Our crews cut grass on road banks, in orchards and under solar panels, where a person behind a mower can slip or be hit.
We need a radio-controlled tracked slope mower, 400 a year, that its operator can run from safe ground.

1. It cuts a nominal 500 mm swath in grass and light scrub.
2. The cutting height is set by hand, without power, from 25 mm or lower to 130 mm or higher. The cutter stays level throughout.
3. It works on 45 degree slopes, uphill, downhill and across, and stands still there with its power off.
4. It travels at 3.5 km/h or more on level ground.
5. It works all day away from the mains, with at least 30 minutes of heavy cutting between stops to replenish it.
6. At any cutting height it is at most 1,050 mm wide, 1,000 mm long and 600 mm high, to pass our gates, trailer and panel tables.
7. It weighs no more than 160 kg, the limit of our loading ramps.
8. Its electrical system is 24 V, to suit our depot chargers. Crews keep their present 2.4 GHz transmitters, so the mower needs only the receiving side.
9. If the radio signal is lost, or someone presses a stop on the machine, travel stops and the cutter loses its drive.
10. Stones are kept in on all sides as far as cutting allows.
11. A front guard takes a rearward push of 930 N anywhere across its width.
12. Its upper surfaces take a leaning hand, 200 N. The whole machine takes jolts of 3 g.
13. It works in rain and dust, and has front lights for dusk.

# The design

**What a 45 degree bank asks**

I plan for 142 kg. At 45 degrees the pull down the slope is 142 × 9.81 × 0.707 = 985 N, before rolling drag. The tracks then need a grip coefficient of at least 1.0, which only trials on turf can prove. The other loads are 930 N on the front guard, 200 N from a hand and 3 g jolts.

**Petrol for the blade, electricity for the tracks**

Heavy cutting takes about 12 N m at 2,800 rpm, or 3.5 kW. Half an hour of that is 1.76 kWh. A pair of 12 V, 12 Ah lead-acid batteries holds 0.29 kWh and weighs 7.8 kg, so the blade would need seven pairs, about 55 kg, and then the mains. I choose a 225 cc vertical-shaft petrol engine with a 1.2 litre tank. One battery pair serves the track drives, and a 1.5 kW alternator keeps it charged.

The engine could stand on the frame and drive the blade by a belt, but the cutter's 130 mm rise would change the belt's path. I bolt the engine to the deck, with the blade directly on its crankshaft. The price is a lifted mass of about 41 kg.

**A deck between the tracks**

The tracks are 810 mm long over their treads. A 500 mm cutter ahead of them would make the mower over 1,300 mm long, so the deck goes between them. It is 524 mm wide and the tracks measure 910 mm over their outer edges.

The sprockets sit high, at 263 mm. Each drive motor reaches inward to about 208 mm from the centre line. Set low, it would hit the deck's tail, whose half width is 243.5 mm. Set high, it leaves 8 mm above the deck at the highest cut.

**Raising 41 kg by hand**

Separate hangers at four corners would mean four settings and a deck to hold up meanwhile. Instead, four parallel arms, 250 mm between pins, carry the deck. Tie rods join front and rear arms, and a cross tube joins left and right. Two turnbuckles set the height through 33.4 degrees of swing, which gives cuts from 20 to 150 mm. The deck also moves 61 mm along the machine.

At the top the arms reach 247 mm, so the torque is 41 × 9.81 × 0.247 = 99 N m. Each turnbuckle acts about 58 mm from the pivot and carries about 850 N in compression. At 3 g that is 2.6 kN, or 44 MPa in an M10 thread. The arms are 8 mm S355. The rear ones are sickle-shaped and pass about 11 mm under the motors.

**Track drive**

Ten teeth at 60 mm pitch give a pitch radius of 95.5 mm. At 100 rpm the speed is 3.6 km/h. Each bought gearmotor gives 65 N m rated and 90 N m peak. Together they push with 1,361 N rated and 1,885 N peak. A 45 degree climb at the 160 kg limit takes about 1,200 N with rolling drag, so it runs on rated torque. Gearmotors of 46 N m would push with only 963 N. The motors may be no thicker than 102 mm, to keep the 8 mm above the raised deck.

At 65 N m a gearmotor delivers 681 W and draws 38 A, if its efficiency is 75%. The motor driver gives each 40 A, or 60 A for 10 seconds, behind an 80 A breaker. The 45 degree climb takes 1.6 kW, of which the alternator supplies 1.5 kW and the batteries the rest.

Each motor has a 5 N m spring brake ahead of a 27:1 gearbox. That is 135 N m per sprocket, or 2,830 N for both tracks, against 985 N. The sprocket hangs on the gearbox's 22 mm shaft, whose bearings are rated for 4 kN of overhung load.

Six cast-iron wheels carry the tracks, each on two sealed 6204 bearings. At 2,400 wheels a year sand-casting patterns earn their place. Threaded studs slide the idler axles in slots to set the tension.

**Frame and sheet work**

Rails and cross members are 60 × 30 × 3 mm S235 tube, sawn and drilled. Each side plate is 4 mm S355, folded into wall, track-beam top and outer flange in one piece. Gussets stiffen the fold.

At 400 machines a year, laser cutting and a press brake suit nearly all the sheet parts. They ask for constant thickness, straight bends and clearance at inside corners.

The deck is 3 mm S235. Its walls reach 4 mm below the blade and clear the ground by 16 mm at the lowest cut. Hinged flaps close the front, and a steel wall with a rubber skirt closes the rear. Three ribs under the engine are meant to keep the lowest vibration mode above 60 Hz, since the engine turns at 47 Hz. That remains an estimate to test.

The blade is 4 mm wear steel, and its cutting corners sweep 499 mm. Their speed is 73 m/s, so the blade needs an overspeed test.

**The front guard**

The bumper is 40 × 20 × 2 mm tube. Flat against the frame it would stand 44 mm behind the deck's lip at the lowest cut, and an upright post would meet the lip first. Two welded brackets of 50 × 40 × 3 mm tube therefore hold it 50 mm further forward. The lamp hoods rest on them when leant on.

A 930 N push at the bumper's tip acts 175 mm beyond the bracket. The 163 N m there gives about 120 MPa, half of what S235 yields at. The bracket's two bolts sit 40 and 83 mm in from its outer end, which then bears on the frame with 3.3 kN. Over 30 mm of its two 3 mm walls that is 18 MPa, and bending at the rounded corners adds about 90 MPa. Crush sleeves through bumper and brackets let the four M10 bolts be tightened without flattening the tubes.

**Control, stopping and wiring**

Batteries, motor driver, breakers and receiver share a sheet-steel box at the rear, with filtered ventilation and floor drains. The receiver has a fail-safe. The stop button releases the contactor, which closes the track brakes. It also earths the ignition and shuts the fuel valve. Whoever presses the stop stands beside the blade, which would otherwise run down freely. So the engine is bought with a flywheel brake that a spring closes whenever the fuel valve loses current, after a lost signal too. A solenoid on the valve's supply holds it off.

Seven keyed plugs join the box to motors, deck and lamps. The deck's leads have loops for its stroke, and the lamp cable runs inside the right rail.

**Assembly and service**

The welded frame gets its bushes, control box, wheels and drives first. The lift arms follow, then the complete deck rises from below and is bolted to them. Turnbuckles, tracks, box lid, shelf, lamps and bumper come last. The two turnbuckles must be turned alternately, because the cross tube links them.

**Check against the brief**

1. Swath: met, 499 mm for a nominal 500. Cutting light scrub is to be tested.
2. Cutting height: met, 20 to 150 mm by hand, on equal parallel arms.
3. Slopes: missed in part.
   - Continuous climbing at 45 degrees stays within rated torque, if rolling drag is 8% of the load. At the 160 kg limit each sprocket needs 160 × 9.81 × 0.707 × 1.08 × 0.0955 / 2 = 57 N m, and the gearmotors are rated for 65 N m. With 46 N m the climb would end near 40 degrees at 142 kg, and near 35 degrees at 160 kg.
   - Nose uphill, I estimate tipping at 50 degrees with a 59 mm cut, but at 45 degrees with the deck fully raised. Steep banks want a low deck and gentle stops. The rear idlers must move back, on longer and heavier tracks, until a full brake stop at 45 degrees can't tip it with the deck raised; how far has to be worked out and tested. The model below doesn't have this change, and mustn't be released without it.
   - Nose downhill, tipping over the front idlers isn't worked out yet. It must be before release, for a full brake stop and at both ends of the deck's travel.
   - Across the slope, the centre of mass would have to be 449 mm up to tip at 45 degrees, on a machine at most 518 mm high.
   - The brakes have the torque to hold. Grip and engine lubrication are to be tested. The engine's maker must also confirm it for 45 degrees in every direction, or another engine must be chosen.
4. Speed: met, 3.6 km/h.
5. Endurance: to be tested. At 0.4 kg/kWh, 0.9 kg of petrol lasts about 38 minutes at 3.5 kW, or 33 minutes at the 14 N m peak, 4.1 kW, with the alternator loaded too. At full output the alternator takes about half the engine's torque, so cutting slows on long climbs.
6. Size: met as modelled, 932 mm wide, 912 mm long and 518 mm high at the highest cut. The longer tracks must keep it within 1,000 mm.
7. Mass: met as modelled, about 142 kg. The longer tracks must keep it within 160 kg, for which the gearmotors are sized.
8. 24 V system and 2.4 GHz receiver: met. The breaker behind the charging socket allows 6 A. The buyer must still say what the depot chargers deliver; a stronger one would trip it, and needs its current limited. Pairing with the present transmitters is to be tested.
9. Stopping: to be tested, including the blade's run-down time.
10. Stones: to be tested. Raising the cut opens the gap under the walls, to 146 mm at the top. If stones escape there, walls and flaps need longer skirts for high cuts.
11. Front guard: met by calculation, about 120 MPa in the tube, 110 MPa in the brackets and 65 MPa in the rail. At the lowest cut the bumper stands 50 - 44 = 6 mm ahead of the deck's lip, so an upright post meets the bumper first.
12. Leaning hand and 3 g jolts: to be tested on the whole machine.
13. Rain and dust: to be tested. Lights: met, with two LED lamps.

design.py (build123d, millimetres) builds the pieces and their assembly, and ends with product, the parts list, where each made piece names the folder of its shop programs. Its other words: bodies: what moves as one, the first standing still; joins: how the copies of a body hold; joints: a tree, each at 0 in the pose drawn; stops: copies that meet at the end of a range; loops: pins that close a linkage; couples: gears, screws, belts and cables; rolls: how it runs on the floor; cables: drawn only; order: each copy with the way it comes from, and how far; show: about six seconds of the product at work; along: threaded on before the wire is fixed; yearly: how many are made in a year; spec: the ratings, loads, sizes and flows of such a product; drives: what moves each axis; tolerances: datums, sizes and fits that matter, by piece. Part 1 of 4:

FILE: design.py
"""Radio-controlled tracked slope mower, 500 mm cut, with manual deck lift.

x points to the mower's left, y to the rear, z up; the origin lies on the floor under the crankshaft.
"""

import functools
from math import acos, asin, atan2, cos, degrees, hypot, pi, radians, sin, sqrt, tan

from build123d import *


SIDES = (1, -1)  # left, right
THIN, PLATE, THICK, HEAVY = 2, 4, 6, 8  # sheet and plate
CLEAR = {3: 3.4, 4: 4.5, 5: 5.5, 6: 6.6, 8: 9, 10: 11}  # ISO 273 medium
CLINCH_HOLE = {4: 5.4, 5: 6.4, 6: 8.7}

# Frame
TUBE_W, TUBE_H, TUBE_WALL, TUBE_R = 30, 60, 3, 4
FRAME_X, FRAME_FRONT, RAIL_END, RAIL_TOP = 292, -356, 154, 312
RAIL_X, RAIL_Z, FRONT_Y = FRAME_X - TUBE_W / 2, RAIL_TOP - TUBE_H / 2, FRAME_FRONT + TUBE_W / 2
RAIL_IN, RAIL_LOW = FRAME_X - TUBE_W, RAIL_TOP - TUBE_H
WALL_X = 287  # inner face of the side plates, which stand under the rails' outer walls
REAR_Y, REAR_Z = 309, 304  # rear cross member
WALL_FRONT, WALL_REAR, NOTCH_R = -196, 330, 48
SLEEVE_D, BUSH_D, PIN_D, BUSH_FLANGE = 25, 20, 18, 1
BOSS_D, DRAIN_Y = 16, -310
HOOD_BOSS_D, HOOD_BOSS_L = 14, 20
BOLT_SLEEVE_D, BOLT_SLEEVE_WALL, BOLT_SLEEVE_HOLE = 14, 2.5, 14.5  # round each bolt that passes down through a tube

# Track units
TRACK_X, TRACK_W, TRACK_PITCH, TRACK_LINKS = 381, 148, 60, 31
BAND, CORD, LUG_H, HORN_H, HORN_GAP = 11, 6, 15, 18, 29  # the cord lies on the steel cores, so far from the running face
POCKET_W, POCKET_L, POCKET_DEPTH = 16, 22, 10.6  # between the cores
LUG = [(14, -6), (15, -1), (19, 0), (27, -4), (41, 4), (44, 13), (49, 17), (54, 15), (57, 6), (66, -2), (68, -8), (66, -12), (62, -12), (54, -5), (44, -8), (31, -15), (18, -12)]
LUG_FLARE, RIDGE_W, RIDGE_H = 5, 24, 2
IDLER_D, ROLLER_D, WHEEL_W, RIM_T, WEB_T, HUB_D, HUB_L, WHEEL_DRAFT = 150, 134, 24, 9, 8, 62, 54, 2
TREAD = BAND + LUG_H
IDLER_Z, ROLLER_Z = TREAD + IDLER_D / 2, TREAD + ROLLER_D / 2
IDLER_Y, ROLLER_Y = (-279, 329), 11  # the cord is then 31 pitches long
SPROCKET_Y, SPROCKET_Z, TEETH = 228, 263, 10
SPROCKET_PITCH_R = TEETH * TRACK_PITCH / (2 * pi)
SPROCKET_T, TOOTH_W, TOOTH_H, TOOTH_LEAN = 12, 20, 10, 12
ROOT_R = SPROCKET_PITCH_R - CORD  # the track's cores seat on the roots
TIP_R = ROOT_R + TOOTH_H
BEAM_W, BEAM_TOP, BEAM_LOW, BEAM_END_R = 90, 140, 74, 27
BEAM_OUT, BEAM_IN = TRACK_X + BEAM_W / 2, TRACK_X - BEAM_W / 2
BEAM_Y, WEB_Y = (-322, 360), (-286, 312)
AXLE_SLOTS = ((-297, -232), (268, 333))
INNER_SLOTS = (AXLE_SLOTS[0], (319, AXLE_SLOTS[1][1]))  # the short slot stops the rear idler 11 from the sprocket's teeth
WINDOW_W, WINDOW_L = 40, 140
FORK_PLAY = 0.8  # a wheel set slides in between the coated flanges, and its bolts draw them up
AXLE_D, AXLE_L, COLLAR_D, COLLAR_L = 20, BEAM_W - 2 * PLATE - FORK_PLAY, 26, 14
WHEEL_BEARING = (20, 47, 14)  # 6204-2RS
BEARING_PRESS, BEARING_SLIP, BUSH_PRESS = 0.02, 0.02, 0.04  # the rings that turn are pressed, those that stand slide on
AXLE_SHORT = 0.5  # so that the bolts clamp spacers and bearings
SPACER_D, SPACER_PLAY, SPACER_L = 28, 0.15, (AXLE_L - COLLAR_L) / 2 - WHEEL_BEARING[2]
CLIP_D, CLIP_W, SHOULDER_D = 49.5, 1.85, 42  # groove for DIN 472 47 x 1.75
LUG_Y, STUD_OUT, STUD_L, BRACKET_W, BRACKET_REACH = (-168, 214), 19, 130, 30, 28
MOTOR_PLATE_X, MOTOR_PLATE_R, MOTOR_RISE = 340, 68, 35
MOTOR_D, CAP_D, CAP_L, MOTOR_FLANGE, MOTOR_END = 100, 102, 12, -62, -130  # the last two from the gearbox's face
MOTOR_Z = SPROCKET_Z + MOTOR_RISE
BRAKE_D, BRAKE_L = 84, 17  # flat spring brake of 5 N m, between motor and cap
GEARBOX_SPIGOT, SPIGOT_PLAY = 42, 0.2  # pilots the gearbox in its plate
GEARBOX_HOLES = [(u, v) for u in (-35, 35) for v in (-35, 35)]
DRIVE_SHAFT_D, DRIVE_KEY = 22, 6  # DIN 6885 key
HUB_X, HUB_SPIGOT, HUB_BODY, HUB_LEN, DRIVE_KEY_L = 350, 40, 55, 43, 36
STUB_D, STUB_L = 20, 15  # the stub ends 4 short of the shaft's bolt
STAND_X, STAND_R, STAND_BASE, ARCH_R = BEAM_OUT - THICK, 42, (-68, 62), 24
FOOT_Y, FOOT_W, FOOT_BOLT_X, FOOT_BOLT_Y = (122, 292), 31, 405, (138, 228)
GUSSET_Y, GUSSET_W, GUSSET_H = (-110, 90), 46, 80
WEB_W, MOTOR_WEB_H = MOTOR_PLATE_X - WALL_X - PLATE, 110

# Lift
PIVOT_Y, PIVOT_Z = (-248, 38), 290
ARM_L, ARM_DROP = 250, 128  # the rear pins rise behind the drive motors
ARM_REACH = sqrt(ARM_L**2 - ARM_DROP**2)
CUT, CUT_LOW, CUT_HIGH = 59, 20, 150
LIFT = [degrees(asin(ARM_DROP / ARM_L) - asin((ARM_DROP + CUT - cut) / ARM_L)) for cut in (CUT_LOW, CUT_HIGH)]
TIE_PIN, TUBE_AT = (7, 60), (13, 110)  # from the pivot
CROSS_D, CROSS_WALL, CROSS_L = 20, 3, 616
PIVOT_PLAY = 0.5
CRANK_X, LEVER_X = RAIL_IN - BUSH_FLANGE - PIVOT_PLAY - HEAVY, FRAME_X + BUSH_FLANGE + PIVOT_PLAY
TIE_X, TIE_Z = CRANK_X + HEAVY / 2, PIVOT_Z + TIE_PIN[1]
TIE_Y = [y + TIE_PIN[0] for y in PIVOT_Y]
CLEVIS_L, CLEVIS_THREAD, TIE_THREAD, TIE_D = 40, 18, 30, 10  # DIN 71752 G10 x 20
TIE_L = PIVOT_Y[1] - PIVOT_Y[0] - 2 * (CLEVIS_L - CLEVIS_THREAD)
PIN_HEAD_D, PIN_HEAD_T, PIN_THREAD, PIN_THREAD_L, PIN_PLAY = 26, 4, 12, 27, 0.06
PIN_SOCKET, PIN_SOCKET_AF, PIN_SOCKET_DEPTH, PIN_SOCKET_DRILL = 6, 6.1, 6, 9  # for the key that holds a pin against its lock nut
EYE_W, EYE_L, ANCHOR_Y = 12, 80, -43  # DIN 444 LB M10 x 80
LINK_X = FRAME_X - 0.5 - EYE_W / 2
BARREL_D, BARREL_L, BARREL_TAP = 18, 105, 20
LINK_GAP = (ANCHOR_Y - TIE_Y[0] - BARREL_L) / 2

# Deck and cutter
DECK_T, DECK_X, DECK_Y, DECK_DEPTH = 3, 262, (-372, 340), 93
DECK_Z = CUT + 89  # the walls reach 4 below the blade, and clear the ground by 16 at the lowest cut
TAIL_Y = 120  # behind the blade the deck is narrower, and the rear cranks dip beside it
RIB_X, RIB_Y, RIB_H = 104, -72, 50
DECK_PIN_Y, DECK_PIN_Z = [y + ARM_REACH for y in PIVOT_Y], PIVOT_Z - ARM_DROP
STOP_LOW, STOP_REACH = DECK_Z + CUT_HIGH - CUT, 40  # lift stop
DECK_BUSH_D, DECK_BUSH_BORE, DECK_BUSH_L = 15, 10.2, HEAVY + 2
TAB_X, TAB_R, TAB_LAP = CRANK_X - 1 - HEAVY, 14, 40  # the rear tabs lie on the tail's walls
LIP_L, LIP_ANGLE, CORNER_GAP = 27, 45, 0.5
ROD_Y, ROD_DROP, ROD_D, ROD_L, ROD_THREAD = -360, 20, 8, 550, 16
FLAP_W, FLAP_PITCH, NARROW_FLAP_W, FLAP_L, CURL_R = 76, 80, 30, 86, 4.5
HANGER_W = 18  # two hangers between the flaps stay their rod
SKIRT_W, SKIRT_H, SKIRT_R, SKIRT_SCREWS, SKIRT_DROP = 480, 40, 3, (-210, -105, 0, 105, 210), 76  # trails below the steel rear wall
RING_D, CRANK_HOLE = 236, 70
ENGINE_Z = DECK_Z + PLATE
ENGINE_FEET = [(101.5 * cos(radians(a)), 101.5 * sin(radians(a))) for a in (90, 210, 330)]  # 203 bolt circle
CRANK_D, CRANK_KEY, CRANK_END = 25, 8, 80
BLADE_L, BLADE_W, WING_L, WING_W, WING_ANGLE, EDGE_L, EDGE_ANGLE, DRIVE_PIN_X = 500, 56, 75, 24, 30, 110, 28, 26
WING_Y, RELIEF_R, RELIEF_FLOOR, RELIEF_RAMP, RELIEF_BLEND = 11, 6, 18, 28, 20  # the wing's fold, and the rounded relief inboard of it
BLADE_RISE, BLADE_JOGGLE = 12, (50, 90)  # the middle is raised, so that the bolt stays above the cut
BLADE_Z = CUT + BLADE_RISE
BLADE_HUB_D, BLADE_FLANGE_D, BLADE_FLANGE_T, BLADE_HUB_L = 40, 69, 10, 38
PULLEY_Z = BLADE_Z + PLATE + BLADE_HUB_L
PULLEY_D, PULLEY_W, ALT_PULLEY_D, VEE_W, VEE_DEPTH, VEE_ANGLE, BELT_H = 99, 20, 60, 9.7, 11, 36, 8  # SPZ groove
ALT_Y, ALT_D, ALT_H, ALT_SCREW, MOUNT_X = 195.5, 100, 112, 29, 92
MOUNT_SLACK, MOUNT_TAKE_UP = 7, 7  # degrees: 11 mm to get the belt on, 11 mm to tighten it
GUARD_X, GUARD_Y, GUARD_DEPTH, GUARD_FLANGE = 62, (-64, 272), 40, 20
GUARD_SCREWS = [(s * 73, y) for s in SIDES for y in (-10, 131, 260)]  # their nuts stand clear of the alternator mount's swing
SOLENOID_AT, SOLENOID_SCREWS = (-160, 120), 27
MESH_PITCH, MESH_HOLE = 12, 9.4

# Bumper, lamp hoods, shelf
BUMPER_H, BUMPER_W, BUMPER_WALL, BUMPER_Z = 40, 20, 2, 289
BUMPER_STRAIGHT, BUMPER_R, BUMPER_ANGLE, BUMPER_BOLT_X = 290, 190, 61, (-252, -209, 209, 252)
BUMPER_OUT, BUMPER_BRACKET_X, BUMPER_BRACKET_L = 50, 230.5, 123  # brackets hold the bumper ahead of the deck's lip
CRUSH_D, CRUSH_WALL, CRUSH_HOLE = 15, 2, 15.5  # sleeves round the bumper's bolts
LOUVRE_DROP = RAIL_TOP - BUMPER_Z - BUMPER_H / 2 - 0.3  # leant on, a hood stands on the bumper's bracket
HOOD_Y, HOOD_W, HOOD_H, HOOD_X, HOOD_BOLT_X = -360, 52, 80, (114, 160, 280), 98
LOUVRES, LOUVRE_PITCH, LOUVRE_W = 5, 10.5, 6.5
LAMP_X, LAMP_Z, LAMP_SIZE, LAMP_FEET = 208, 356, (88, 30), 23
LAMP_SCREW_X = [s * LAMP_X + k * LAMP_FEET for s in SIDES for k in SIDES]
SHELF_Z, SHELF_Y, SHELF_LIP, SHELF_R, SHELF_NOTCH = 421, (146, 320), 16, 50, (143, 209)
RIM_TAIL, RIM_ANGLE = 20, 68  # the rim ends beside the box's post
SHELF_SCREWS = ((RAIL_X, 164), (235, 284))
POST_W, POST_FOOT_Y, BOX_POST_W = 20, 133, 40
SOCKET_X, SOCKET_Z, SOCKET_TAB_W, SOCKET_TAB_LOW, SOCKET_SCREWS, SOCKET_T = -219, 367, 58, 341, 19, 7
THROTTLE_AT, THROTTLE_SCREWS, THROTTLE_TILT = (178, 196), 26, 21

# Control box
BOX_X, BOX_Y, BOX_Z, BOX_CHAMFER, BOX_FOOT = 292, (324, 472), (258, SHELF_Z), 68, 20
BOX_D, BOX_H = BOX_Y[1] - BOX_Y[0], BOX_Z[1] - BOX_Z[0]
LID_LIP, LID_GAP, CHEEK_W, LID_SCREW, LATCH_X, LATCH_UP = 14, 0.3, 15, (14, 149), 150, 17
RAIN_LIP = 9  # the front wall leans in behind the lid's lip
BOX_BOLT_Z = (354, 392)
BOX_DRAINS = [(s * 276, y) for s in SIDES for y in (360, 452)]  # water that enters by the vents leaves at the floor's four corners
VENT_AT, FAN_HOLES, VENT_RINGS, VENT_SLOT, FILTER_T = (73, 68), 71.5, (13, 24, 35), 6, 8
STOP_Y, PANEL_HOLE = 370, 22.5
KEY_X, HORN_X, METER_X, PANEL_DOWN = -222, -175, -105, 36
AERIAL_X, AERIAL_THREAD, AERIAL_HOLE = -262, 6.35, 6.6
BATTERY, BATTERY_X, BATTERY_Y = (151, 98, 94), (182, 30.6), 402  # case of a 12 V 12 Ah block
STRAP_W, STRAP_FOOT, STRAP_CLAW, PAD_T, PAD_SQUEEZE = 30, 19, 24, 10, 3  # the pads also take a case of 98
BOARD, BOARD_AT, BOARD_HOLES, BOARD_T, STANDOFF_L = (96, 66), (-178, 326), (43, 28), 1.6, 10
PLUGS = {"supply": (-31, 27), "receiver": (-18, 25), "start": (-6, 25), "ignition": (8, 25), "engine": (30, 23), "driver": (-28, -25), "contactor": (6, -26), "lamps": (19, -26), "fan": (32, -26)}
DIN_AT, DIN_SCREWS, MODULE = (-96, 342), 24, 18
DRIVER_AT, DRIVER_SCREWS = (-206, 424), [(u, v) for u in (-46, 46) for v in (-26, 26)]
CONTACTOR_AT, BLOCK_AT, UNIT_SCREWS = (-127, 434), (-86, 434), 14
POWER_D, SIGNAL_D, PLUG_L = 24, 16, 44  # threads of the sockets in the front wall
POWER_AT = {"left motor": (271, 384), "right motor": (-271, 384), "deck": (-144, 384)}
SIGNAL_AT = {"left motor": (271, 350), "right motor": (-271, 350), "deck": (-176, 384), "lamps": (-203, 384)}
GROMMET_D = 16
RAIL_GROMMETS = ((-RAIL_X, 100, RAIL_TOP), (-RAIL_IN, -300, RAIL_LOW + 16))  # the lamps' cable runs in the right rail
RECEIVER_AT = (-176, 370)  # on the floor of the box


# ---------------------------------------------------------------- drawing aids


def polar(r, angle, centre=(0, 0)):
    return (centre[0] + r * cos(radians(angle)), centre[1] + r * sin(radians(angle)))


def outline(*corners, mode=Mode.ADD):
    """Adds a polygon to the open sketch; a third number rounds that corner."""
    points, ends, edges = [Vector(*c[:2]) for c in corners], [], []
    for k, (here, corner) in enumerate(zip(points, corners)):
        a, b = (points[k - 1] - here).normalized(), (points[(k + 1) % len(points)] - here).normalized()
        r, half = sum(corner[2:]), acos(a.dot(b)) / 2
        ends.append((here + a * (r / tan(half)), here + b * (r / tan(half))))
        if r:
            edges.append(Edge.make_three_point_arc(ends[-1][0], here + (a + b).normalized() * (r / sin(half) - r), ends[-1][1]))
    edges += [Edge.make_line(p[1], q[0]) for p, q in zip(ends, ends[1:] + ends[:1]) if (p[1] - q[0]).length > 1e-6]
    face = Face(Wire(edges))
    add(face if face.normal_at().Z > 0 else -face, mode=mode)


def beside(points, distance, closed=False):
    """The line that runs at a distance to the left of a line of points."""
    line = [Vector(*p) for p in points]
    ways = [(b - a).normalized() for a, b in zip(line, line[1:] + line[:closed])]
    lefts = [Vector(-w.Y, w.X) for w in ways]
    pairs = zip(lefts[-1:] + lefts, lefts) if closed else zip(lefts[:1] + lefts, lefts + lefts[-1:])
    return [tuple(p + (m + n) * (distance / (1 + m.dot(n))))[:2] for p, (m, n) in zip(line, pairs)]


def folded(points, t, r=None):
    """Adds the section of bent sheet to the open sketch: the metal lies left of the points."""
    r = r or t
    turns = [(b[0] - a[0]) * (c[1] - b[1]) > (b[1] - a[1]) * (c[0] - b[0]) for a, b, c in zip(points, points[1:], points[2:])]
    near, far = [0, *(r + t * left for left in turns), 0], [0, *(r + t * (not left) for left in turns), 0]
    outline(*[(*p, q) for p, q in zip(points, near)], *[(*p, q) for p, q in zip(beside(points, t), far)][::-1])


def tangent(a, b):
    """Direction from their centres to where the tangent of two circles (x, y, r) touches, going round anticlockwise."""
    return degrees(atan2(b[1] - a[1], b[0] - a[0]) - acos((a[2] - b[2]) / hypot(b[0] - a[0], b[1] - a[1])))


def wrap(*circles, mode=Mode.ADD):
    """Adds to the open sketch what a cord round these circles (x, y, r), listed anticlockwise, encloses."""
    angles, edges = [tangent(a, b) for a, b in zip(circles, circles[1:] + circles[:1])], []
    for k, (c, d) in enumerate(zip(circles, circles[1:] + circles[:1])):
        middle = angles[k - 1] + (angles[k] - angles[k - 1]) % 360 / 2
        edges.append(Edge.make_three_point_arc(*(polar(c[2], a, c) for a in (angles[k - 1], middle, angles[k]))))
        edges.append(Edge.make_line(polar(c[2], angles[k], c), polar(d[2], angles[k], d)))
    add(Face(Wire(edges)), mode=mode)


def holes(d, *places):
    """Cuts round holes in the open sketch."""
    add([Pos(*p) * Face(Wire.make_circle(d / 2)) for p in places], mode=Mode.SUBTRACT)


def block(x, y, z, r=0, along=Axis.Z, mode=Mode.ADD):
    """Adds a block between limits to the open part; r rounds its edges along an axis, or all with along=None."""
    x, y, z = sorted(x), sorted(y), sorted(z)
    box = Solid.make_box(x[1] - x[0], y[1] - y[0], z[1] - z[0], Plane((x[0], y[0], z[0])))
    add(box.fillet(r, box.edges().filter_by(along) if along else box.edges()) if r else box, mode=mode)


def rod(a, b, d, mode=Mode.ADD):
    """Adds a cylinder from point to point to the open part."""
    way = Vector(b) - Vector(a)
    add(Solid.make_cylinder(d / 2, way.length, Plane(a, z_dir=way)), mode=mode)


def drill(d, way, depth, *places):
    """Cuts holes in the open part, from each place along one way."""
    add([Solid.make_cylinder(d / 2, depth, Plane(p, z_dir=way)) for p in places], mode=Mode.SUBTRACT)


def turned(*profile):
    """A piece revolved about z from its half section (r, z)."""
    with BuildPart() as piece:
        with BuildSketch(Plane.XZ):
            outline(*profile)
        revolve(axis=Axis.Z)
    return piece.part


def ring(bore, outside, length):
    return turned((bore / 2, 0), (outside / 2, 0), (outside / 2, length), (bore / 2, length))


def span(middle, size):
    return (middle - size / 2, middle + size / 2)


CUT_AWAY = Mode.SUBTRACT
X, Y, Z = Vector(1, 0, 0), Vector(0, 1, 0), Vector(0, 0, 1)


# ---------------------------------------------------------------- frame


def tube_section(w, h, wall, r):
    with BuildSketch() as section:
        RectangleRounded(w, h, r)
        RectangleRounded(w - 2 * wall, h - 2 * wall, r - wall, mode=CUT_AWAY)
    return section.sketch


def side_rail(s):
    """Along y from the frame's front face, about the tube's axis."""
    with BuildPart() as rail:
        extrude(Plane.XZ * tube_section(TUBE_W, TUBE_H, TUBE_WALL, TUBE_R), amount=FRAME_FRONT - RAIL_END)
        with BuildSketch():
            outline((s * TUBE_W, -TUBE_W / 2), (-s * TUBE_W, -TUBE_W / 2), (-s * TUBE_W, 1.5 * TUBE_W))
        extrude(amount=TUBE_H, both=True, mode=CUT_AWAY)
        drill(SLEEVE_D, X, TUBE_W, *[(-TUBE_W / 2, y - FRAME_FRONT, PIVOT_Z - RAIL_Z) for y in PIVOT_Y])
        drill(CLEAR[8], Z, TUBE_H, (0, POST_FOOT_Y - FRAME_FRONT, -TUBE_H / 2))
        drill(BOLT_SLEEVE_HOLE, Z, TUBE_WALL, (0, POST_FOOT_Y - FRAME_FRONT, -TUBE_H / 2))
        drill(CLEAR[6], Z, TUBE_WALL, (0, DRAIN_Y - FRAME_FRONT, -TUBE_H / 2))
        if s < 0:
            for place, way in zip(RAIL_GROMMETS, (-Z, -X)):
                drill(GROMMET_D, way, TUBE_WALL, Vector(place) - (-RAIL_X, FRAME_FRONT, RAIL_Z))
    return rail.part


def make_left_rail():
    return side_rail(1)


def make_right_rail():
    return side_rail(-1)


def make_front_member():
    with BuildPart() as member:
        extrude(Plane.YZ * tube_section(TUBE_W, TUBE_H, TUBE_WALL, TUBE_R), amount=FRAME_X, both=True)
        with BuildSketch():
            outline((-FRAME_X, -TUBE_W / 2), (FRAME_X, -TUBE_W / 2), (RAIL_IN, TUBE_W / 2), (-RAIL_IN, TUBE_W / 2))
        extrude(amount=TUBE_H, both=True, mode=Mode.INTERSECT)
        drill(BOSS_D, Y, TUBE_W, *[(x, -TUBE_W / 2, BUMPER_Z - RAIL_Z) for x in BUMPER_BOLT_X])
        drill(CLEAR[8], Z, TUBE_H, *[(x, 0, -TUBE_H / 2) for x in LAMP_SCREW_X])
        drill(BOLT_SLEEVE_HOLE, Z, TUBE_WALL, *[(x, 0, -TUBE_H / 2) for x in LAMP_SCREW_X])
        drill(HOOD_BOSS_D, -Z, TUBE_WALL, *[(s * HOOD_BOLT_X, 0, TUBE_H / 2) for s in SIDES])
    return member.part


def make_bolt_sleeve():
    """Keeps a bolt from crushing the tube."""
    return ring(BOLT_SLEEVE_D - 2 * BOLT_SLEEVE_WALL, BOLT_SLEEVE_D, TUBE_H - TUBE_WALL)


def make_rear_member():
    with BuildPart() as member:
        extrude(Plane.YZ * tube_section(TUBE_W, TUBE_H, TUBE_WALL, TUBE_R), amount=WALL_X, both=True)
        drill(CLEAR[6], Z, TUBE_WALL, (0, 0, -TUBE_H / 2))  # vent and drain
    return member.part


def make_pivot_sleeve():
    d = SLEEVE_D - 0.2
    return turned((BUSH_D / 2 + 0.5, 0), (d / 2 - 1, 0), (d / 2, 1), (d / 2, TUBE_W - 1), (d / 2 - 1, TUBE_W), (BUSH_D / 2 + 0.5, TUBE_W), (BUSH_D / 2, TUBE_W - 0.5), (BUSH_D / 2, 0.5))


def tapped_boss(hole, length, thread):
    """Welded flush into a hole of a tube."""
    r = hole / 2 - 0.1
    return turned((thread / 2, 0), (r - 0.5, 0), (r, 0.5), (r, length - 0.5), (r - 0.5, length), (thread / 2, length))


def make_bumper_boss():
    return tapped_boss(BOSS_D, TUBE_W, 10)


def make_hood_boss():
    return tapped_boss(HOOD_BOSS_D, HOOD_BOSS_L, 8)


def beam_flange(top, slots):
    """The side of a track beam, with its axle holes; (y, z)."""
    r, low = BEAM_END_R, BEAM_LOW
    with BuildSketch() as flange:
        outline((BEAM_Y[0], low, r), (BEAM_Y[1], low, r), (BEAM_Y[1], low + 2 * r, r), (WEB_Y[1], low + 2 * r), (WEB_Y[1], top), (WEB_Y[0], top), (WEB_Y[0], low + 2 * r), (BEAM_Y[0], low + 2 * r, r))
        holes(CLEAR[10], (ROLLER_Y, ROLLER_Z))
        for a, b in slots:
            with Locations(((a + b) / 2, IDLER_Z)):
                SlotCenterToCenter(b - a, CLEAR[10], mode=CUT_AWAY)
    return flange.sketch


def side_plate(s):
    """Wall, top of the track beam and its outer flange, folded from one blank; x from the wall's inner face."""
    out, middle, top = BEAM_OUT - WALL_X, TRACK_X - WALL_X, REAR_Z + TUBE_H / 2
    cradle, throat = SPROCKET_Z - 61, span(SPROCKET_Y + 1, 122)
    with BuildPart() as plate:
        with BuildSketch(Plane.XZ):
            folded([(0, top), (0, BEAM_TOP - PLATE), (out - PLATE, BEAM_TOP - PLATE), (out - PLATE, BEAM_LOW)], PLATE)
        extrude(amount=BEAM_Y[1], both=True)
        with BuildSketch(Plane.YZ):
            outline((WALL_FRONT, BEAM_TOP - PLATE), (WEB_Y[1], BEAM_TOP - PLATE), (WEB_Y[1], BEAM_TOP + 16, 10), (WALL_REAR, cradle, 10), (WALL_REAR, BOX_Z[0], 2), (BOX_Y[0], BOX_Z[0] + 6), (BOX_Y[0], top, 2),
                    (throat[1], top, 2), (throat[1], cradle, 45), (throat[0], cradle, 45), (throat[0], RAIL_LOW, 2), (WALL_FRONT - NOTCH_R, RAIL_LOW), (WALL_FRONT - NOTCH_R, RAIL_LOW - 3), (WALL_FRONT, RAIL_LOW - 3, NOTCH_R - 1))
        wall = extrude(amount=2 * PLATE, mode=Mode.PRIVATE)
        with BuildSketch():
            outline((2 * PLATE, WALL_FRONT), (2 * PLATE + 6, WALL_FRONT), (BEAM_IN - WALL_X - 6, WEB_Y[0] + 30), (BEAM_IN - WALL_X - 6, WEB_Y[0], 3), (out - 2 * PLATE, WEB_Y[0]), (out - 2 * PLATE, WEB_Y[1]), (2 * PLATE, WEB_Y[1]))
            for y, length, width in ((ROLLER_Y, WINDOW_L, WINDOW_W), (IDLER_Y[0], 220, WINDOW_W), (IDLER_Y[1], 160, 32)):
                with Locations((middle, y)):
                    SlotOverall(length, width, rotation=90, mode=CUT_AWAY)
            holes(CLEAR[8], *[(FOOT_BOLT_X - WALL_X, y) for y in FOOT_BOLT_Y])
        web = extrude(amount=BEAM_TOP, mode=Mode.PRIVATE)
        flange = extrude(Plane.YZ.offset(out - 2 * PLATE) * beam_flange(BEAM_TOP, AXLE_SLOTS), amount=2 * PLATE, mode=Mode.PRIVATE)
        add(wall + web + flange, mode=Mode.INTERSECT)
        if s < 0:
            mirror(about=Plane.YZ, mode=Mode.REPLACE)
    return plate.part


def make_left_side_plate():
    return side_plate(1)


def make_right_side_plate():
    return side_plate(-1)


def make_inner_flange():
    with BuildPart() as flange:
        extrude(beam_flange(BEAM_TOP - PLATE, INNER_SLOTS), amount=PLATE)
    return flange.part


def make_motor_plate():
    """About the sprocket's axis."""
    r, low = MOTOR_PLATE_R, BEAM_TOP - SPROCKET_Z
    with BuildPart() as plate:
        with BuildSketch():
            outline((-r, low), (r, low), (r, r, r), (-r, r, r))
            holes(GEARBOX_SPIGOT + SPIGOT_PLAY, (0, 0))
            holes(CLEAR[8], *GEARBOX_HOLES)
        extrude(amount=THICK)
    return plate.part


def make_gusset():
    """Stands in the fold between wall and beam."""
    with BuildPart() as gusset:
        with BuildSketch():
            outline((7, 0), (GUSSET_W, 0), (GUSSET_W, 6), (6, GUSSET_H), (0, GUSSET_H), (0, 7))
        extrude(amount=PLATE)
    return gusset.part


def make_motor_web():
    """Ties the motor plate's front edge to the wall."""
    with BuildPart() as web:
        with BuildSketch():
            outline((7, 0), (WEB_W - 6, 0), (WEB_W, 6), (WEB_W, MOTOR_WEB_H), (0, MOTOR_WEB_H), (0, 7))
        extrude(amount=PLATE)
    return web.part


def make_rear_web():
    """Carries the rear member's end down to motor plate and beam, so that the tracks can't splay."""
    top = REAR_Z + 12 - BEAM_TOP
    with BuildPart() as web:
        with BuildSketch():
            outline((7, 0), (WEB_W - 6, 0), (WEB_W, 6), (WEB_W, SPROCKET_Z - BEAM_TOP), (8, top), (0, top), (0, 7))
        extrude(amount=THICK)
    return web.part


def make_tension_lug():
    """x from the beam's flange."""
    with BuildPart() as lug:
        with BuildSketch():
            outline((0, -16), (STUD_OUT + 14, -16, 8), (STUD_OUT + 14, 16, 8), (0, 16))
            holes(CLEAR[10], (STUD_OUT, 0))
        extrude(amount=HEAVY / 2, both=True)
    return lug.part


def make_inner_anchor_lug(low=RAIL_TOP):
    """Holds the turnbuckle's rear eye; about its bolt."""
    with BuildPart() as lug:
        with BuildSketch():
            outline((-15, low - TIE_Z), (15, low - TIE_Z), (15, 15, 15), (-15, 15, 15))
            holes(10.3, (0, 0))
        extrude(amount=THICK)
    return lug.part


def make_outer_anchor_lug():
    return make_inner_anchor_lug(RAIL_TOP - 16)


def make_box_post():
    """Carries the control box and the shelf's rear; y from the box's front wall, z from the rear member's top."""
    foot = REAR_Z + TUBE_H / 2
    top, reach = SHELF_Z - THIN - foot, SHELF_SCREWS[1][1] - BOX_Y[0]
    with BuildPart() as post:
        with BuildSketch(Plane.YZ):
            folded([(-TUBE_W + 2, 0), (0, 0), (0, top), (reach - 12, top)], PLATE)
        extrude(amount=BOX_POST_W / 2, both=True)
        drill(CLEAR[6], -Y, PLATE, *[(0, 0, z - foot) for z in BOX_BOLT_Z])
        drill(CLEAR[6], -Z, PLATE, (0, reach, top))
    return post.part


# ---------------------------------------------------------------- track units


def wheel_outside(d):
    """Half section of a wheel as cast, from the rim's face to the hub's face."""
    lean, rim = tan(radians(WHEEL_DRAFT)), d / 2 - RIM_T
    return [(rim + lean * (WHEEL_W - WEB_T) / 2, WHEEL_W / 2), (rim, WEB_T / 2, 4), (HUB_D / 2 + lean * (HUB_L - WEB_T) / 2, WEB_T / 2, 4), (HUB_D / 2, HUB_L / 2)]


SEAT_END = COLLAR_L / 2 + WHEEL_BEARING[2]


def wheel(d):
    side, seat, groove = wheel_outside(d), (WHEEL_BEARING[1] - BEARING_PRESS) / 2, SEAT_END + 0.2
    bore = [(seat + 1, HUB_L / 2), (seat, HUB_L / 2 - 1), (seat, groove + CLIP_W), (CLIP_D / 2, groove + CLIP_W), (CLIP_D / 2, groove), (seat, groove), (seat, -SEAT_END), (SHOULDER_D / 2, -SEAT_END), (SHOULDER_D / 2, -HUB_L / 2)]
    return turned((d / 2, -WHEEL_W / 2), (d / 2, WHEEL_W / 2), *side, *bore, *[(p[0], -p[1], *p[2:]) for p in side[::-1]])


def make_idler():
    return wheel(IDLER_D)


def make_roller():
    return wheel(ROLLER_D)


AXLE_TAP, AXLE_DRILL = 24, 29


def make_axle():
    r, end = (AXLE_D - BEARING_SLIP) / 2, AXLE_L / 2 - AXLE_SHORT
    half = [(COLLAR_D / 2, COLLAR_L / 2), (r, COLLAR_L / 2), (r, end - 1), (r - 1, end), (5, end), (5, end - AXLE_TAP), (4.25, end - AXLE_TAP),
            (4.25, end - AXLE_DRILL), (0, end - AXLE_DRILL - 1.5)]  # M10 at both ends
    return turned(*half, *[(r, -z) for r, z in half[::-1]])


def make_wheel_spacer():
    """Its chamfers lead the wheel set into the beam."""
    bore, r = (AXLE_D + SPACER_PLAY) / 2, SPACER_D / 2
    return turned((bore, 0), (r - 1.5, 0), (r, 1.5), (r, SPACER_L - 1.5), (r - 1.5, SPACER_L), (bore, SPACER_L))


def make_tension_bracket():
    """About the axle, on the beam's flange; its stud points along x."""
    with BuildPart() as bracket:
        with BuildSketch(Plane.XZ):
            folded([(-16, 0), (BRACKET_REACH, 0), (BRACKET_REACH, STUD_OUT + 13)], PLATE)
        extrude(amount=BRACKET_W / 2, both=True)
        fillet(bracket.edges().filter_by(Axis.Z).group_by(Axis.X)[0] + bracket.edges().filter_by(Axis.X).group_by(Axis.Z)[-1], 8)
        drill(CLEAR[10], Z, PLATE, (0, 0, 0))
        drill(10.3, -X, PLATE, (BRACKET_REACH, 0, STUD_OUT))
    return bracket.part


def make_sprocket():
    foot, tip = (TOOTH_W / 2 - h * tan(radians(TOOTH_LEAN)) for h in (-3, TOOTH_H))
    with BuildSketch() as tooth:
        outline((ROOT_R - 3, -foot), (TIP_R, -tip, 2), (TIP_R, tip, 2), (ROOT_R - 3, foot))
    with BuildPart() as sprocket:
        with BuildSketch() as wheel_:
            Circle(ROOT_R)
            with PolarLocations(0, TEETH):
                add(tooth.sketch)
            fillet([v for v in wheel_.vertices() if hypot(v.X, v.Y) < ROOT_R + 0.01], 0.8)
            holes(HUB_SPIGOT + 0.3, (0, 0))
            with BuildSketch(mode=Mode.PRIVATE) as windows:
                Circle(ROOT_R - 17)
                Circle(HUB_BODY / 2 + 8, mode=CUT_AWAY)
                Rectangle(2 * ROOT_R, 18, mode=CUT_AWAY)
                Rectangle(18, 2 * ROOT_R, mode=CUT_AWAY)
                fillet(windows.vertices(), 8)
            add(windows.sketch, mode=CUT_AWAY)
        extrude(amount=SPROCKET_T / 2, both=True)
    return sprocket.part


HUB_STEP = TRACK_X + SPROCKET_T / 2 - HUB_X
DRIVE_KEYWAY, CRANK_KEYWAY = DRIVE_SHAFT_D / 2 + 2.8, CRANK_D / 2 + 3.3  # DIN 6885


def make_sprocket_hub():
    """Hangs on the gearbox's shaft, whose two bearings carry the track's pull; reamed H7 and keyed after welding."""
    bore, body = DRIVE_SHAFT_D / 2, HUB_BODY / 2 - 0.5
    with BuildPart() as hub:
        add(turned((bore + 0.5, 0), (HUB_SPIGOT / 2 - 1, 0), (HUB_SPIGOT / 2, 1), (HUB_SPIGOT / 2, HUB_STEP), (body, HUB_STEP), (body, HUB_LEN - 1), (body - 1, HUB_LEN), (bore + 0.5, HUB_LEN), (bore, HUB_LEN - 0.5), (bore, 0.5)))
        block((0, DRIVE_KEYWAY), span(0, DRIVE_KEY), (0, HUB_LEN), mode=CUT_AWAY)
    return hub.part


def make_sprocket_stand():
    """Guards the sprocket's outboard side; about the sprocket's axis."""
    low, (a, b) = BEAM_TOP + THICK - SPROCKET_Z, STAND_BASE
    with BuildPart() as stand:
        with BuildSketch():
            wrap((a + 1, low - 4, 1), (b - 1, low - 4, 1), (0, 0, STAND_R))
            outline((a - 9, low - 9), (b + 9, low - 9), (b + 9, low), (a - 9, low), mode=CUT_AWAY)
            wrap((0, low - 8, ARCH_R + 9), (0, low + 28, ARCH_R), mode=CUT_AWAY)
            holes(STUB_D + 0.3, (0, 0))
        extrude(amount=THICK)
    return stand.part


def make_stand_foot():
    """About its first bolt; x runs along the beam."""
    a, b = (y - FOOT_BOLT_Y[0] for y in FOOT_Y)
    out = BEAM_OUT + 3 - FOOT_BOLT_X
    with BuildPart() as foot:
        with BuildSketch():
            outline((a, -out, 3), (b, -out, 3), (b, FOOT_W + 3 - out, 3), (a, FOOT_W + 3 - out, 3))
            holes(CLEAR[8] + 1, *[(y - FOOT_BOLT_Y[0], 0) for y in FOOT_BOLT_Y])
        extrude(amount=THICK / 2, both=True)
    return foot.part


def make_stub():
    """Keeps the sprocket on its shaft if the bolt comes loose; from the stand's outer face inward."""
    r, end = STUB_D / 2, THICK + STUB_L
    return turned((0, 0), (r - 1, 0), (r, 1), (r, THICK), (r + 3, THICK), (r + 3, end - 1), (r + 2, end), (0, end))


def track_wheels(out):
    """Circles (y, z, r) that the track passes, at a distance outside its running face."""
    return (*[(y, IDLER_Z, IDLER_D / 2 + out) for y in IDLER_Y], (SPROCKET_Y, SPROCKET_Z, ROOT_R + out))


def track_station(link):
    """The point (y, z) on the running face and its outward direction, so many links round from the top of the front idler."""
    wheels = track_wheels(CORD)
    angles = [tangent(a, b) for a, b in zip(wheels, wheels[1:] + wheels[:1])]
    runs = []
    for k, (c, d) in enumerate(zip(wheels, wheels[1:] + wheels[:1])):
        runs += [(radians((angles[k] - angles[k - 1]) % 360) * c[2], k, True), (sqrt((d[0] - c[0]) ** 2 + (d[1] - c[1]) ** 2 - (d[2] - c[2]) ** 2), k, False)]
    left = link % TRACK_LINKS / TRACK_LINKS * sum(run[0] for run in runs)
    for length, k, curved in runs:
        if left <= length:
            c = wheels[k]
            angle = angles[k - 1] + degrees(left / c[2]) if curved else angles[k]
            return polar(0 if curved else left, angle + 90, polar(c[2] - CORD, angle, c)), angle
        left -= length


POCKET_PHASE = -0.05
SPROCKET_TURN = next(a for p, a in map(track_station, [k + POCKET_PHASE for k in range(TRACK_LINKS)]) if abs(hypot(p[0] - SPROCKET_Y, p[1] - SPROCKET_Z) - ROOT_R) < 0.01)


def make_track():
    """Rubber track 148 x 60 x 31, about its middle plane."""

    def places(phase):
        return [Location(Plane((0, *p), x_dir=X, z_dir=(0, *polar(1, a)))) for p, a in map(track_station, [k + phase for k in range(TRACK_LINKS)])]

    with BuildPart() as lug:
        for z, spread in ((BAND - 5, LUG_FLARE), (TREAD, 0)):
            with BuildSketch(Plane.XY.offset(z)):
                outline(*beside(LUG, spread, closed=True))
        loft(ruled=True)
    with BuildPart() as horn:
        for z, w, length, x in ((4, 14, 24, 7), (-HORN_H, 7, 10, 5)):
            with BuildSketch(Plane.XY.offset(z)), Locations((HORN_GAP / 2 + x, 0)):
                Rectangle(w, length)
        loft(ruled=True)
    with BuildPart() as pocket:
        block(span(0, 19), span(0, 33), (POCKET_DEPTH + 0.8, BAND + RIDGE_H + 1))
        block(span(0, POCKET_W), span(0, POCKET_L), (-3, POCKET_DEPTH))
        with BuildSketch(Plane.XY.offset(POCKET_DEPTH - 1)):  # mud leaves by this slit in the pocket's skin
            outline((-6, -10), (0, -4), (6, -10), (1.5, 0), (6, 10), (0, 4), (-6, 10), (-1.5, 0))
        extrude(amount=3)
        for s in SIDES:  # the mould's lines across the inner face
            block((s * HORN_GAP, s * TRACK_W), span(0, 3), (-1, 1))
    with BuildPart() as track:
        with BuildSketch(Plane.YZ):
            wrap(*track_wheels(BAND))
            wrap(*track_wheels(0), mode=CUT_AWAY)
        extrude(amount=TRACK_W / 2, both=True)
        with BuildSketch(Plane.YZ):
            wrap(*track_wheels(BAND + RIDGE_H))
            wrap(*track_wheels(CORD), mode=CUT_AWAY)
        extrude(amount=RIDGE_W / 2, both=True)
        add([p * Rot(Z=a) * part for p in places(POCKET_PHASE + 0.5) for a in (0, 180) for part in (lug.part, horn.part)], clean=False)
        add([*(p * pocket.part for p in places(POCKET_PHASE)), Solid.make_box(2 * TRACK_W, 900, 10, Plane((-TRACK_W, -450, -10)))], clean=False, mode=CUT_AWAY)
    return track.part


# Gearmotor: about its output shaft, which points along z from the mounting face; the motor lies toward y
BRAKE_Z = MOTOR_END + 4


def make_gearbox():
    with BuildPart() as case:
        with BuildSketch():
            wrap((0, 0, 57), (0, MOTOR_RISE, 50))
        extrude(amount=MOTOR_FLANGE + 12)
        rod((0, MOTOR_RISE, MOTOR_FLANGE), (0, MOTOR_RISE, MOTOR_FLANGE + 12), 116)
        rod((0, 0, 0), (0, 0, 4), GEARBOX_SPIGOT - 0.04)
        drill(MOTOR_D - 10, Z, 12, (0, MOTOR_RISE, MOTOR_FLANGE))
        drill(28.2, -Z, 34, (0, 0, 4))
        drill(8, -Z, 18, *GEARBOX_HOLES)
    return case.part


def make_motor_can():
    """A flat brushless motor; its front end lies in the gearbox's flange."""
    with BuildPart() as can:
        rod((0, MOTOR_RISE, MOTOR_FLANGE), (0, MOTOR_RISE, MOTOR_END + CAP_L), MOTOR_D)
        rod((0, MOTOR_RISE, MOTOR_FLANGE), (0, MOTOR_RISE, MOTOR_FLANGE + 12), MOTOR_D - 10)
        drill(BRAKE_D + 4, Z, BRAKE_L, (0, MOTOR_RISE, BRAKE_Z))
    return can.part


def make_motor_brake():
    """Magnet body with its springs, armature, friction disc and end plate."""
    r = BRAKE_D / 2
    return turned((10, 0), (r - 2, 0), (r - 2, 2), (r - 8, 2), (r - 8, 4), (r, 4), (r, BRAKE_L), (10, BRAKE_L))


def make_motor_cap():
    with BuildPart() as cap:
        rod((0, MOTOR_RISE, MOTOR_END + CAP_L), (0, MOTOR_RISE, MOTOR_END), CAP_D)
        chamfer(cap.edges().sort_by(Axis.Z)[0], 3)
        drill(84, Z, 1.5, (0, MOTOR_RISE, MOTOR_END))
        rod((0, MOTOR_RISE, MOTOR_END + 2), (0, MOTOR_RISE, MOTOR_END - 2), 30)
        drill(BRAKE_D + 4, Z, CAP_L, (0, MOTOR_RISE, BRAKE_Z - 0.5))
    return cap.part


SHAFT_STEP = HUB_X - MOTOR_PLATE_X
SHAFT_END = SHAFT_STEP + HUB_LEN - 0.5


def make_gearbox_shaft():
    with BuildPart() as shaft:
        add(turned((0, -29.9), (14, -29.9), (14, SHAFT_STEP), (DRIVE_SHAFT_D / 2 - 0.02, SHAFT_STEP), (DRIVE_SHAFT_D / 2 - 0.02, SHAFT_END - 0.8), (DRIVE_SHAFT_D / 2 - 0.8, SHAFT_END), (4, SHAFT_END), (4, SHAFT_END - 22), (0, SHAFT_END - 22)))
        block((DRIVE_SHAFT_D / 2 - 3.5, 20), span(0, DRIVE_KEY), (SHAFT_STEP + 4, SHAFT_STEP + 4 + DRIVE_KEY_L), mode=CUT_AWAY)
    return shaft.part


def make_key(w, h, length):
    with BuildPart() as key:
        block((0, h), span(0, w), (0, length))
    return key.part


# ---------------------------------------------------------------- lift; levers lie in (y, z) about their pivots

DECK_PIN = (ARM_REACH, -ARM_DROP)
TIE_HOLE, WAIST = 10.3, (5, 42, 12)  # the waist clears the clevis
SICKLE_AT = polar(hypot(SPROCKET_Y - PIVOT_Y[1], MOTOR_Z - PIVOT_Z), degrees(atan2(MOTOR_Z - PIVOT_Z, SPROCKET_Y - PIVOT_Y[1])) - LIFT[1])  # where the drive motor lies at the highest cut
SICKLE_R, SICKLE_W = (Vector(DECK_PIN) - SICKLE_AT).length, 24
SICKLE_ARC = (208 - LIFT[1], 360 + degrees(atan2(DECK_PIN[1] - SICKLE_AT[1], DECK_PIN[0] - SICKLE_AT[0])))
KNEE = (*polar(SICKLE_R, SICKLE_ARC[0], SICKLE_AT), SICKLE_W / 2)
UNDERSIDE = radians(tangent((0, 0, 21), KNEE) + LIFT[0])  # of the rear crank at the lowest cut
LIFT_STOP_Y = PIVOT_Y[1] + (21 - (RAIL_LOW - PIVOT_Z) * sin(UNDERSIDE)) / cos(UNDERSIDE)


def make_lift_lever():
    with BuildPart() as lever:
        with BuildSketch():
            wrap((0, 0, 21), (TIE_PIN[0] + 6, TIE_PIN[1] - 12, 15), (*TUBE_AT, 16))
            holes(PIN_D + 0.3, (0, 0))
            holes(TIE_HOLE, TIE_PIN)
            holes(CROSS_D + 0.3, TUBE_AT)
        extrude(amount=HEAVY)
    return lever.part


def make_bell_crank():
    with BuildPart() as crank:
        with BuildSketch():
            wrap((0, 0, 21), (*DECK_PIN, 12))
            wrap((0, 0, 21), WAIST)
            wrap(WAIST, (TIE_PIN[0] + 2, TIE_PIN[1] + 18, 12))
            wrap((TIE_PIN[0] + 2, TIE_PIN[1] + 18, 12), (*TUBE_AT, 16))
            holes(PIN_THREAD + 0.3, (0, 0))
            holes(TIE_HOLE, TIE_PIN)
            holes(CROSS_D + 0.3, TUBE_AT)
            holes(10, DECK_PIN)  # M10
        extrude(amount=HEAVY)
    return crank.part


def make_rear_crank():
    """Its arm is a sickle, which passes 10 under the drive motor at the highest cut."""
    with BuildPart() as crank:
        with BuildSketch():
            wrap((0, 0, 21), WAIST)
            wrap(WAIST, (*TIE_PIN, 12))
            wrap((0, 0, 21), KNEE)
            SlotArc(Edge.make_circle(SICKLE_R, Plane((*SICKLE_AT, 0)), *SICKLE_ARC), SICKLE_W)
            holes(PIN_THREAD + 0.3, (0, 0))
            holes(TIE_HOLE, TIE_PIN)
            holes(10, DECK_PIN)  # M10
        extrude(amount=HEAVY)
    return crank.part


def make_lift_stop():
    """Under the rail: the rear crank lands on its nose at the lowest cut, the deck meets its underside at the highest; from the wall."""
    top = RAIL_LOW - STOP_LOW
    with BuildPart() as stop:
        with BuildSketch():
            outline((0, 0), (STOP_REACH, 0, 2), (STOP_REACH, top, 2), (0, top))
        extrude(amount=HEAVY)
    return stop.part


def make_cross_tube():
    with BuildPart() as tube:
        with BuildSketch(Plane.YZ):
            Circle(CROSS_D / 2)
            Circle(CROSS_D / 2 - CROSS_WALL, mode=CUT_AWAY)
        extrude(amount=CROSS_L / 2, both=True)
    return tube.part


LEVER_PIN_L, CRANK_PIN_L = LEVER_X - CRANK_X, LEVER_X - CRANK_X - HEAVY


def pivot_pin(length):
    """Its head bears at z = 0; the thread stops short of the shoulder, inside the crank, and has a hexagon socket in its end."""
    r, head, thread, end = (PIN_D - PIN_PLAY) / 2, PIN_HEAD_D / 2, PIN_THREAD / 2, length + PIN_THREAD_L
    floor = end - PIN_SOCKET_DRILL
    with BuildPart() as pin:
        add(turned((0, -PIN_HEAD_T), (head - 1, -PIN_HEAD_T), (head, 1 - PIN_HEAD_T), (head, 0), (r, 0), (r, length - 0.4), (r - 0.4, length), (thread, length), (thread, end - 1.5), (thread - 1.5, end),
                   (PIN_SOCKET / 2, end), (PIN_SOCKET / 2, floor), (0, floor - 1.1)))
        with BuildSketch(Plane.XY.offset(end)):
            RegularPolygon(PIN_SOCKET_AF / 2, 6, major_radius=False)
        extrude(amount=-PIN_SOCKET_DEPTH, mode=CUT_AWAY)
    return pin.part


def make_lever_pin():
    return pivot_pin(LEVER_PIN_L)


def make_crank_pin():
    return pivot_pin(CRANK_PIN_L)


def threaded_wire(d, length):
    """Along z about its middle, with a thread at each end."""
    half = [(d / 2, length / 2 - 0.5), (d / 2 - 0.5, length / 2), (0, length / 2)]
    return turned(*half, *[(r, -z) for r, z in half[::-1]])


def make_tie_rod():
    return threaded_wire(TIE_D, TIE_L)


def make_flap_rod():
    return threaded_wire(ROD_D, ROD_L)


def make_barrel():
    """Closed turnbuckle body, M10 right-hand at z = 0 and left-hand at the other end."""
    r, end = BARREL_D / 2, BARREL_L - BARREL_TAP
    with BuildPart() as barrel:
        add(turned((5, 0), (r - 2, 0), (r, BARREL_TAP + 5), (r, end - 5), (r - 2, BARREL_L), (5, BARREL_L), (5, end), (6, end - 2), (6, BARREL_TAP + 2), (5, BARREL_TAP)))
        drill(6, X, BARREL_D, (-r, 0, BARREL_L / 2))
    return barrel.part

def make_eye_bolt():
    """DIN 444 LB M10; the eye's axis is x."""
    with BuildPart() as eye:
        rod((-EYE_W / 2, 0, 0), (EYE_W / 2, 0, 0), 20)
        rod((0, 0, 0), (0, 0, EYE_L), 10)
        drill(10.1, X, EYE_W, (-EYE_W / 2, 0, 0))
    return eye.part


def make_clevis():
    """DIN 71752 G10 x 20; the pin's axis is x."""
    with BuildPart() as clevis:
        block((-10, 10), (-10, 10), (-12, 28), 6, Axis.X)
        rod((0, 0, 28), (0, 0, CLEVIS_L), 18)
        block((-5, 5), (-10, 10), (-12, 20), mode=CUT_AWAY)
        drill(10.05, X, 20, (-10, 0, 0))
        drill(10, Z, 20, (0, 0, 20))
    return clevis.part


# ---------------------------------------------------------------- deck; about the crankshaft, on the deck's top


def make_deck():
    """Steel walls close it at both sides and behind, down past the blade; the rear corners are welded."""
    front, rear, bend = *DECK_Y, 2 * DECK_T
    tail = TAIL_Y + DECK_T
    with BuildPart() as deck:
        for x, start, end in ((DECK_X, front + bend * tan(radians(LIP_ANGLE / 2)), TAIL_Y), (TAB_X, tail, rear - bend)):
            with BuildSketch(Plane.XZ.offset(-end)):
                folded([(x, -DECK_DEPTH), (x, 0), (-x, 0), (-x, -DECK_DEPTH)], DECK_T)
            extrude(amount=end - start)
        with BuildSketch(Plane.YZ):
            folded([(TAIL_Y, 0), (front, 0), polar(LIP_L, 180 + LIP_ANGLE, (front, 0))], DECK_T)
        extrude(amount=DECK_X - bend, both=True)
        with BuildSketch(Plane.YZ):
            folded([(rear, -DECK_DEPTH), (rear, 0), (TAIL_Y, 0)], DECK_T)
        extrude(amount=TAB_X - bend, both=True)
        block(span(0, 2 * (TAB_X - DECK_T - CORNER_GAP)), (rear - DECK_T, rear), (-DECK_DEPTH, -bend - 1))
        for s in SIDES:
            block((s * (TAB_X - DECK_T), s * TAB_X), (tail, rear - DECK_T - CORNER_GAP), (-DECK_DEPTH, -bend - 1))
        drill(CLEAR[8], X, 2 * DECK_X, (-DECK_X, ROD_Y, -ROD_DROP))
        drill(CLEAR[6], -Y, DECK_T, *[(x, rear, -SKIRT_DROP) for x in SKIRT_SCREWS])
        with BuildSketch():
            Circle(CRANK_HOLE / 2)
            with Locations((0, ALT_Y)):
                SlotOverall(122, 100, rotation=90)
        extrude(amount=-DECK_T, mode=CUT_AWAY)
        drill(CLEAR[8], -Z, DECK_T, *ENGINE_FEET, *[(s * MOUNT_X, ALT_Y) for s in SIDES])
        drill(CLINCH_HOLE[5], -Z, DECK_T, *GUARD_SCREWS)
        drill(CLEAR[6], -Z, DECK_T, *[(SOLENOID_AT[0], SOLENOID_AT[1] + s * SOLENOID_SCREWS) for s in SIDES])
    return deck.part


def make_deck_step():
    """Closes the step from a side wall to the tail's; (x, z)."""
    inner = TAB_X - 2 * DECK_T
    with BuildPart() as step:
        with BuildSketch():
            outline((inner, -DECK_DEPTH), (DECK_X, -DECK_DEPTH), (DECK_X, 0, 2 * DECK_T), (inner, 0))
        extrude(amount=DECK_T)
    return step.part


def deck_rib(start, end):
    """Hangs from the deck's underside."""
    with BuildPart() as rib:
        with BuildSketch():
            outline((start, -RIB_H), (end, -RIB_H), (end, -4), (end - 4, 0), (start + 4, 0), (start, -4))
        extrude(amount=DECK_T)
    return rib.part


def make_cross_rib():
    return deck_rib(DECK_T - DECK_X, DECK_X - DECK_T)


def make_long_rib():
    return deck_rib(RIB_Y, DECK_Y[1] - DECK_T)


def make_engine_ring():
    with BuildPart() as doubler:
        with BuildSketch():
            Circle(RING_D / 2)
            holes(RING_D - 70, (0, 0))
            holes(CLEAR[8] + 1, *ENGINE_FEET)
        extrude(amount=PLATE)
    return doubler.part


def make_deck_tab():
    """About its pin."""
    low = DECK_Z - DECK_PIN_Z
    with BuildPart() as tab:
        with BuildSketch():
            wrap((-26, low, 3), (26, low, 3), (0, 0, TAB_R))
            outline((-30, low - 4), (30, low - 4), (30, low), (-30, low), mode=CUT_AWAY)
            holes(DECK_BUSH_D + 0.3, (0, 0))
        extrude(amount=HEAVY)
    return tab.part


def make_tail_tab():
    """About its pin."""
    low = DECK_Z - DECK_PIN_Z - TAB_LAP
    with BuildPart() as tab:
        with BuildSketch():
            wrap((-18, low + 6, 6), (18, low + 6, 6), (0, 0, TAB_R))
            holes(DECK_BUSH_D + 0.3, (0, 0))
        extrude(amount=HEAVY)
    return tab.part


def make_deck_bush():
    """Clamped to a crank by its bolt."""
    bore, r = DECK_BUSH_BORE / 2, DECK_BUSH_D / 2
    return turned((bore, 0), (r - 0.5, 0), (r, 0.5), (r, DECK_BUSH_L - 0.5), (r - 0.5, DECK_BUSH_L), (bore, DECK_BUSH_L))


def make_flap_hanger():
    """About the rod, under the deck."""
    r, top = HANGER_W / 2, ROD_DROP - DECK_T
    with BuildPart() as hanger:
        with BuildSketch():
            outline((-r, top), (-r, -r, r), (r, -r, r), (r, top))
            holes(CLEAR[8], (0, 0))
        extrude(amount=DECK_T)
    return hanger.part


CURL_ANGLE = 290


def make_flap(width=FLAP_W):
    """Hangs by its curled edge on the rod, which lies along x."""
    inner, outer = CURL_R, CURL_R + THIN
    with BuildPart() as flap:
        with BuildSketch(Plane.YZ):
            with BuildLine():
                Polyline((inner, 0), (inner, -FLAP_L), (outer, -FLAP_L), (outer, 0))
                for r in (inner, outer):
                    CenterArc((0, 0), r, 0, CURL_ANGLE)
                Line(polar(inner, CURL_ANGLE), polar(outer, CURL_ANGLE))
            make_face()
        extrude(amount=width / 2, both=True)
    return flap.part


def make_narrow_flap():
    return make_flap(NARROW_FLAP_W)


def make_rear_skirt(drop=SKIRT_H - 10, t=PLATE):
    """About its middle screw."""
    with BuildPart() as skirt:
        with BuildSketch():
            with Locations((0, (10 - drop) / 2)):
                RectangleRounded(SKIRT_W, 10 + drop, SKIRT_R)
            holes(CLEAR[6], *[(x, 0) for x in SKIRT_SCREWS])
        extrude(amount=t)
    return skirt.part


def make_skirt_strip():
    return make_rear_skirt(10, DECK_T)


BLADE_TIP = sqrt((BLADE_L / 2) ** 2 - (BLADE_W / 2) ** 2) // 1
WING_R = 12


def make_blade(ground=True):
    """Turns clockwise from above; the cutting edges lie on its underside."""
    edge, wing, flat = -BLADE_W / 2, BLADE_TIP - WING_L, WING_Y - 5
    floor, ramp = flat - RELIEF_R, wing - RELIEF_FLOOR
    with BuildPart() as half:
        with BuildSketch():
            outline((0, edge), (BLADE_TIP, edge), (BLADE_TIP, flat), (wing, flat), (wing, floor, RELIEF_R), (ramp, floor, RELIEF_BLEND), (ramp - RELIEF_RAMP, -edge, 10), (0, -edge))
        extrude(amount=BLADE_RISE + PLATE)
        with BuildSketch(Plane.XZ):
            folded([(0, BLADE_RISE), (BLADE_JOGGLE[0], BLADE_RISE), (BLADE_JOGGLE[1], 0), (BLADE_TIP, 0)], PLATE, WING_R)
        extrude(amount=BLADE_W, both=True, mode=Mode.INTERSECT)
        with BuildSketch(Plane.YZ.offset(BLADE_TIP)):
            folded([(edge, 0), (WING_Y, 0), polar(WING_W, WING_ANGLE, (WING_Y, 0))], PLATE, WING_R)
        extrude(amount=-WING_L)
        if ground:
            with BuildSketch(Plane.YZ.offset(BLADE_TIP)):
                outline((edge, 0.5), (edge + (PLATE - 0.5) / tan(radians(EDGE_ANGLE)), PLATE), (edge, PLATE))
            extrude(amount=-EDGE_L, mode=CUT_AWAY)
    with BuildPart() as blade:
        with PolarLocations(0, 2):
            add(half.part)
        drill(10, Z, PLATE, (0, 0, BLADE_RISE))
        drill(8.3, Z, PLATE, *[(s * DRIVE_PIN_X, 0, BLADE_RISE) for s in SIDES])
    return blade.part


def make_blade_hub():
    bore, body, flange = CRANK_D / 2, BLADE_HUB_D / 2, BLADE_FLANGE_D / 2
    with BuildPart() as hub:
        add(turned((bore, 0), (flange, 0), (flange, BLADE_FLANGE_T), (body, BLADE_FLANGE_T, 2), (body, BLADE_HUB_L - 1), (body - 1, BLADE_HUB_L), (bore + 0.5, BLADE_HUB_L), (bore, BLADE_HUB_L - 0.5)))
        block((0, CRANK_KEYWAY), span(0, CRANK_KEY), (0, BLADE_HUB_L), mode=CUT_AWAY)
        drill(8, Z, BLADE_FLANGE_T, *[(s * DRIVE_PIN_X, 0, 0) for s in SIDES])
    return hub.part


def vee(d, z, depth=VEE_DEPTH):
    """The SPZ groove in a pulley's rim, upward."""
    root = VEE_W / 2 - depth * tan(radians(VEE_ANGLE / 2))
    return [(d / 2, z - VEE_W / 2), (d / 2 - depth, z - root), (d / 2 - depth, z + root), (d / 2, z + VEE_W / 2)]


def make_blade_pin():
    return turned((0, 0), (3.2, 0), (4, 0.8), (4, 7), (4.02, 7), (4.02, 13.2), (3.2, 14), (0, 14))


def make_pulley():
    bore = CRANK_D / 2
    with BuildPart() as pulley:
        add(turned((bore, 0), (PULLEY_D / 2, 0), *vee(PULLEY_D, PULLEY_W / 2), (PULLEY_D / 2, PULLEY_W), (bore + 0.5, PULLEY_W), (bore, PULLEY_W - 0.5)))
        block((0, CRANK_KEYWAY), span(0, CRANK_KEY), (0, PULLEY_W), mode=CUT_AWAY)
    return pulley.part
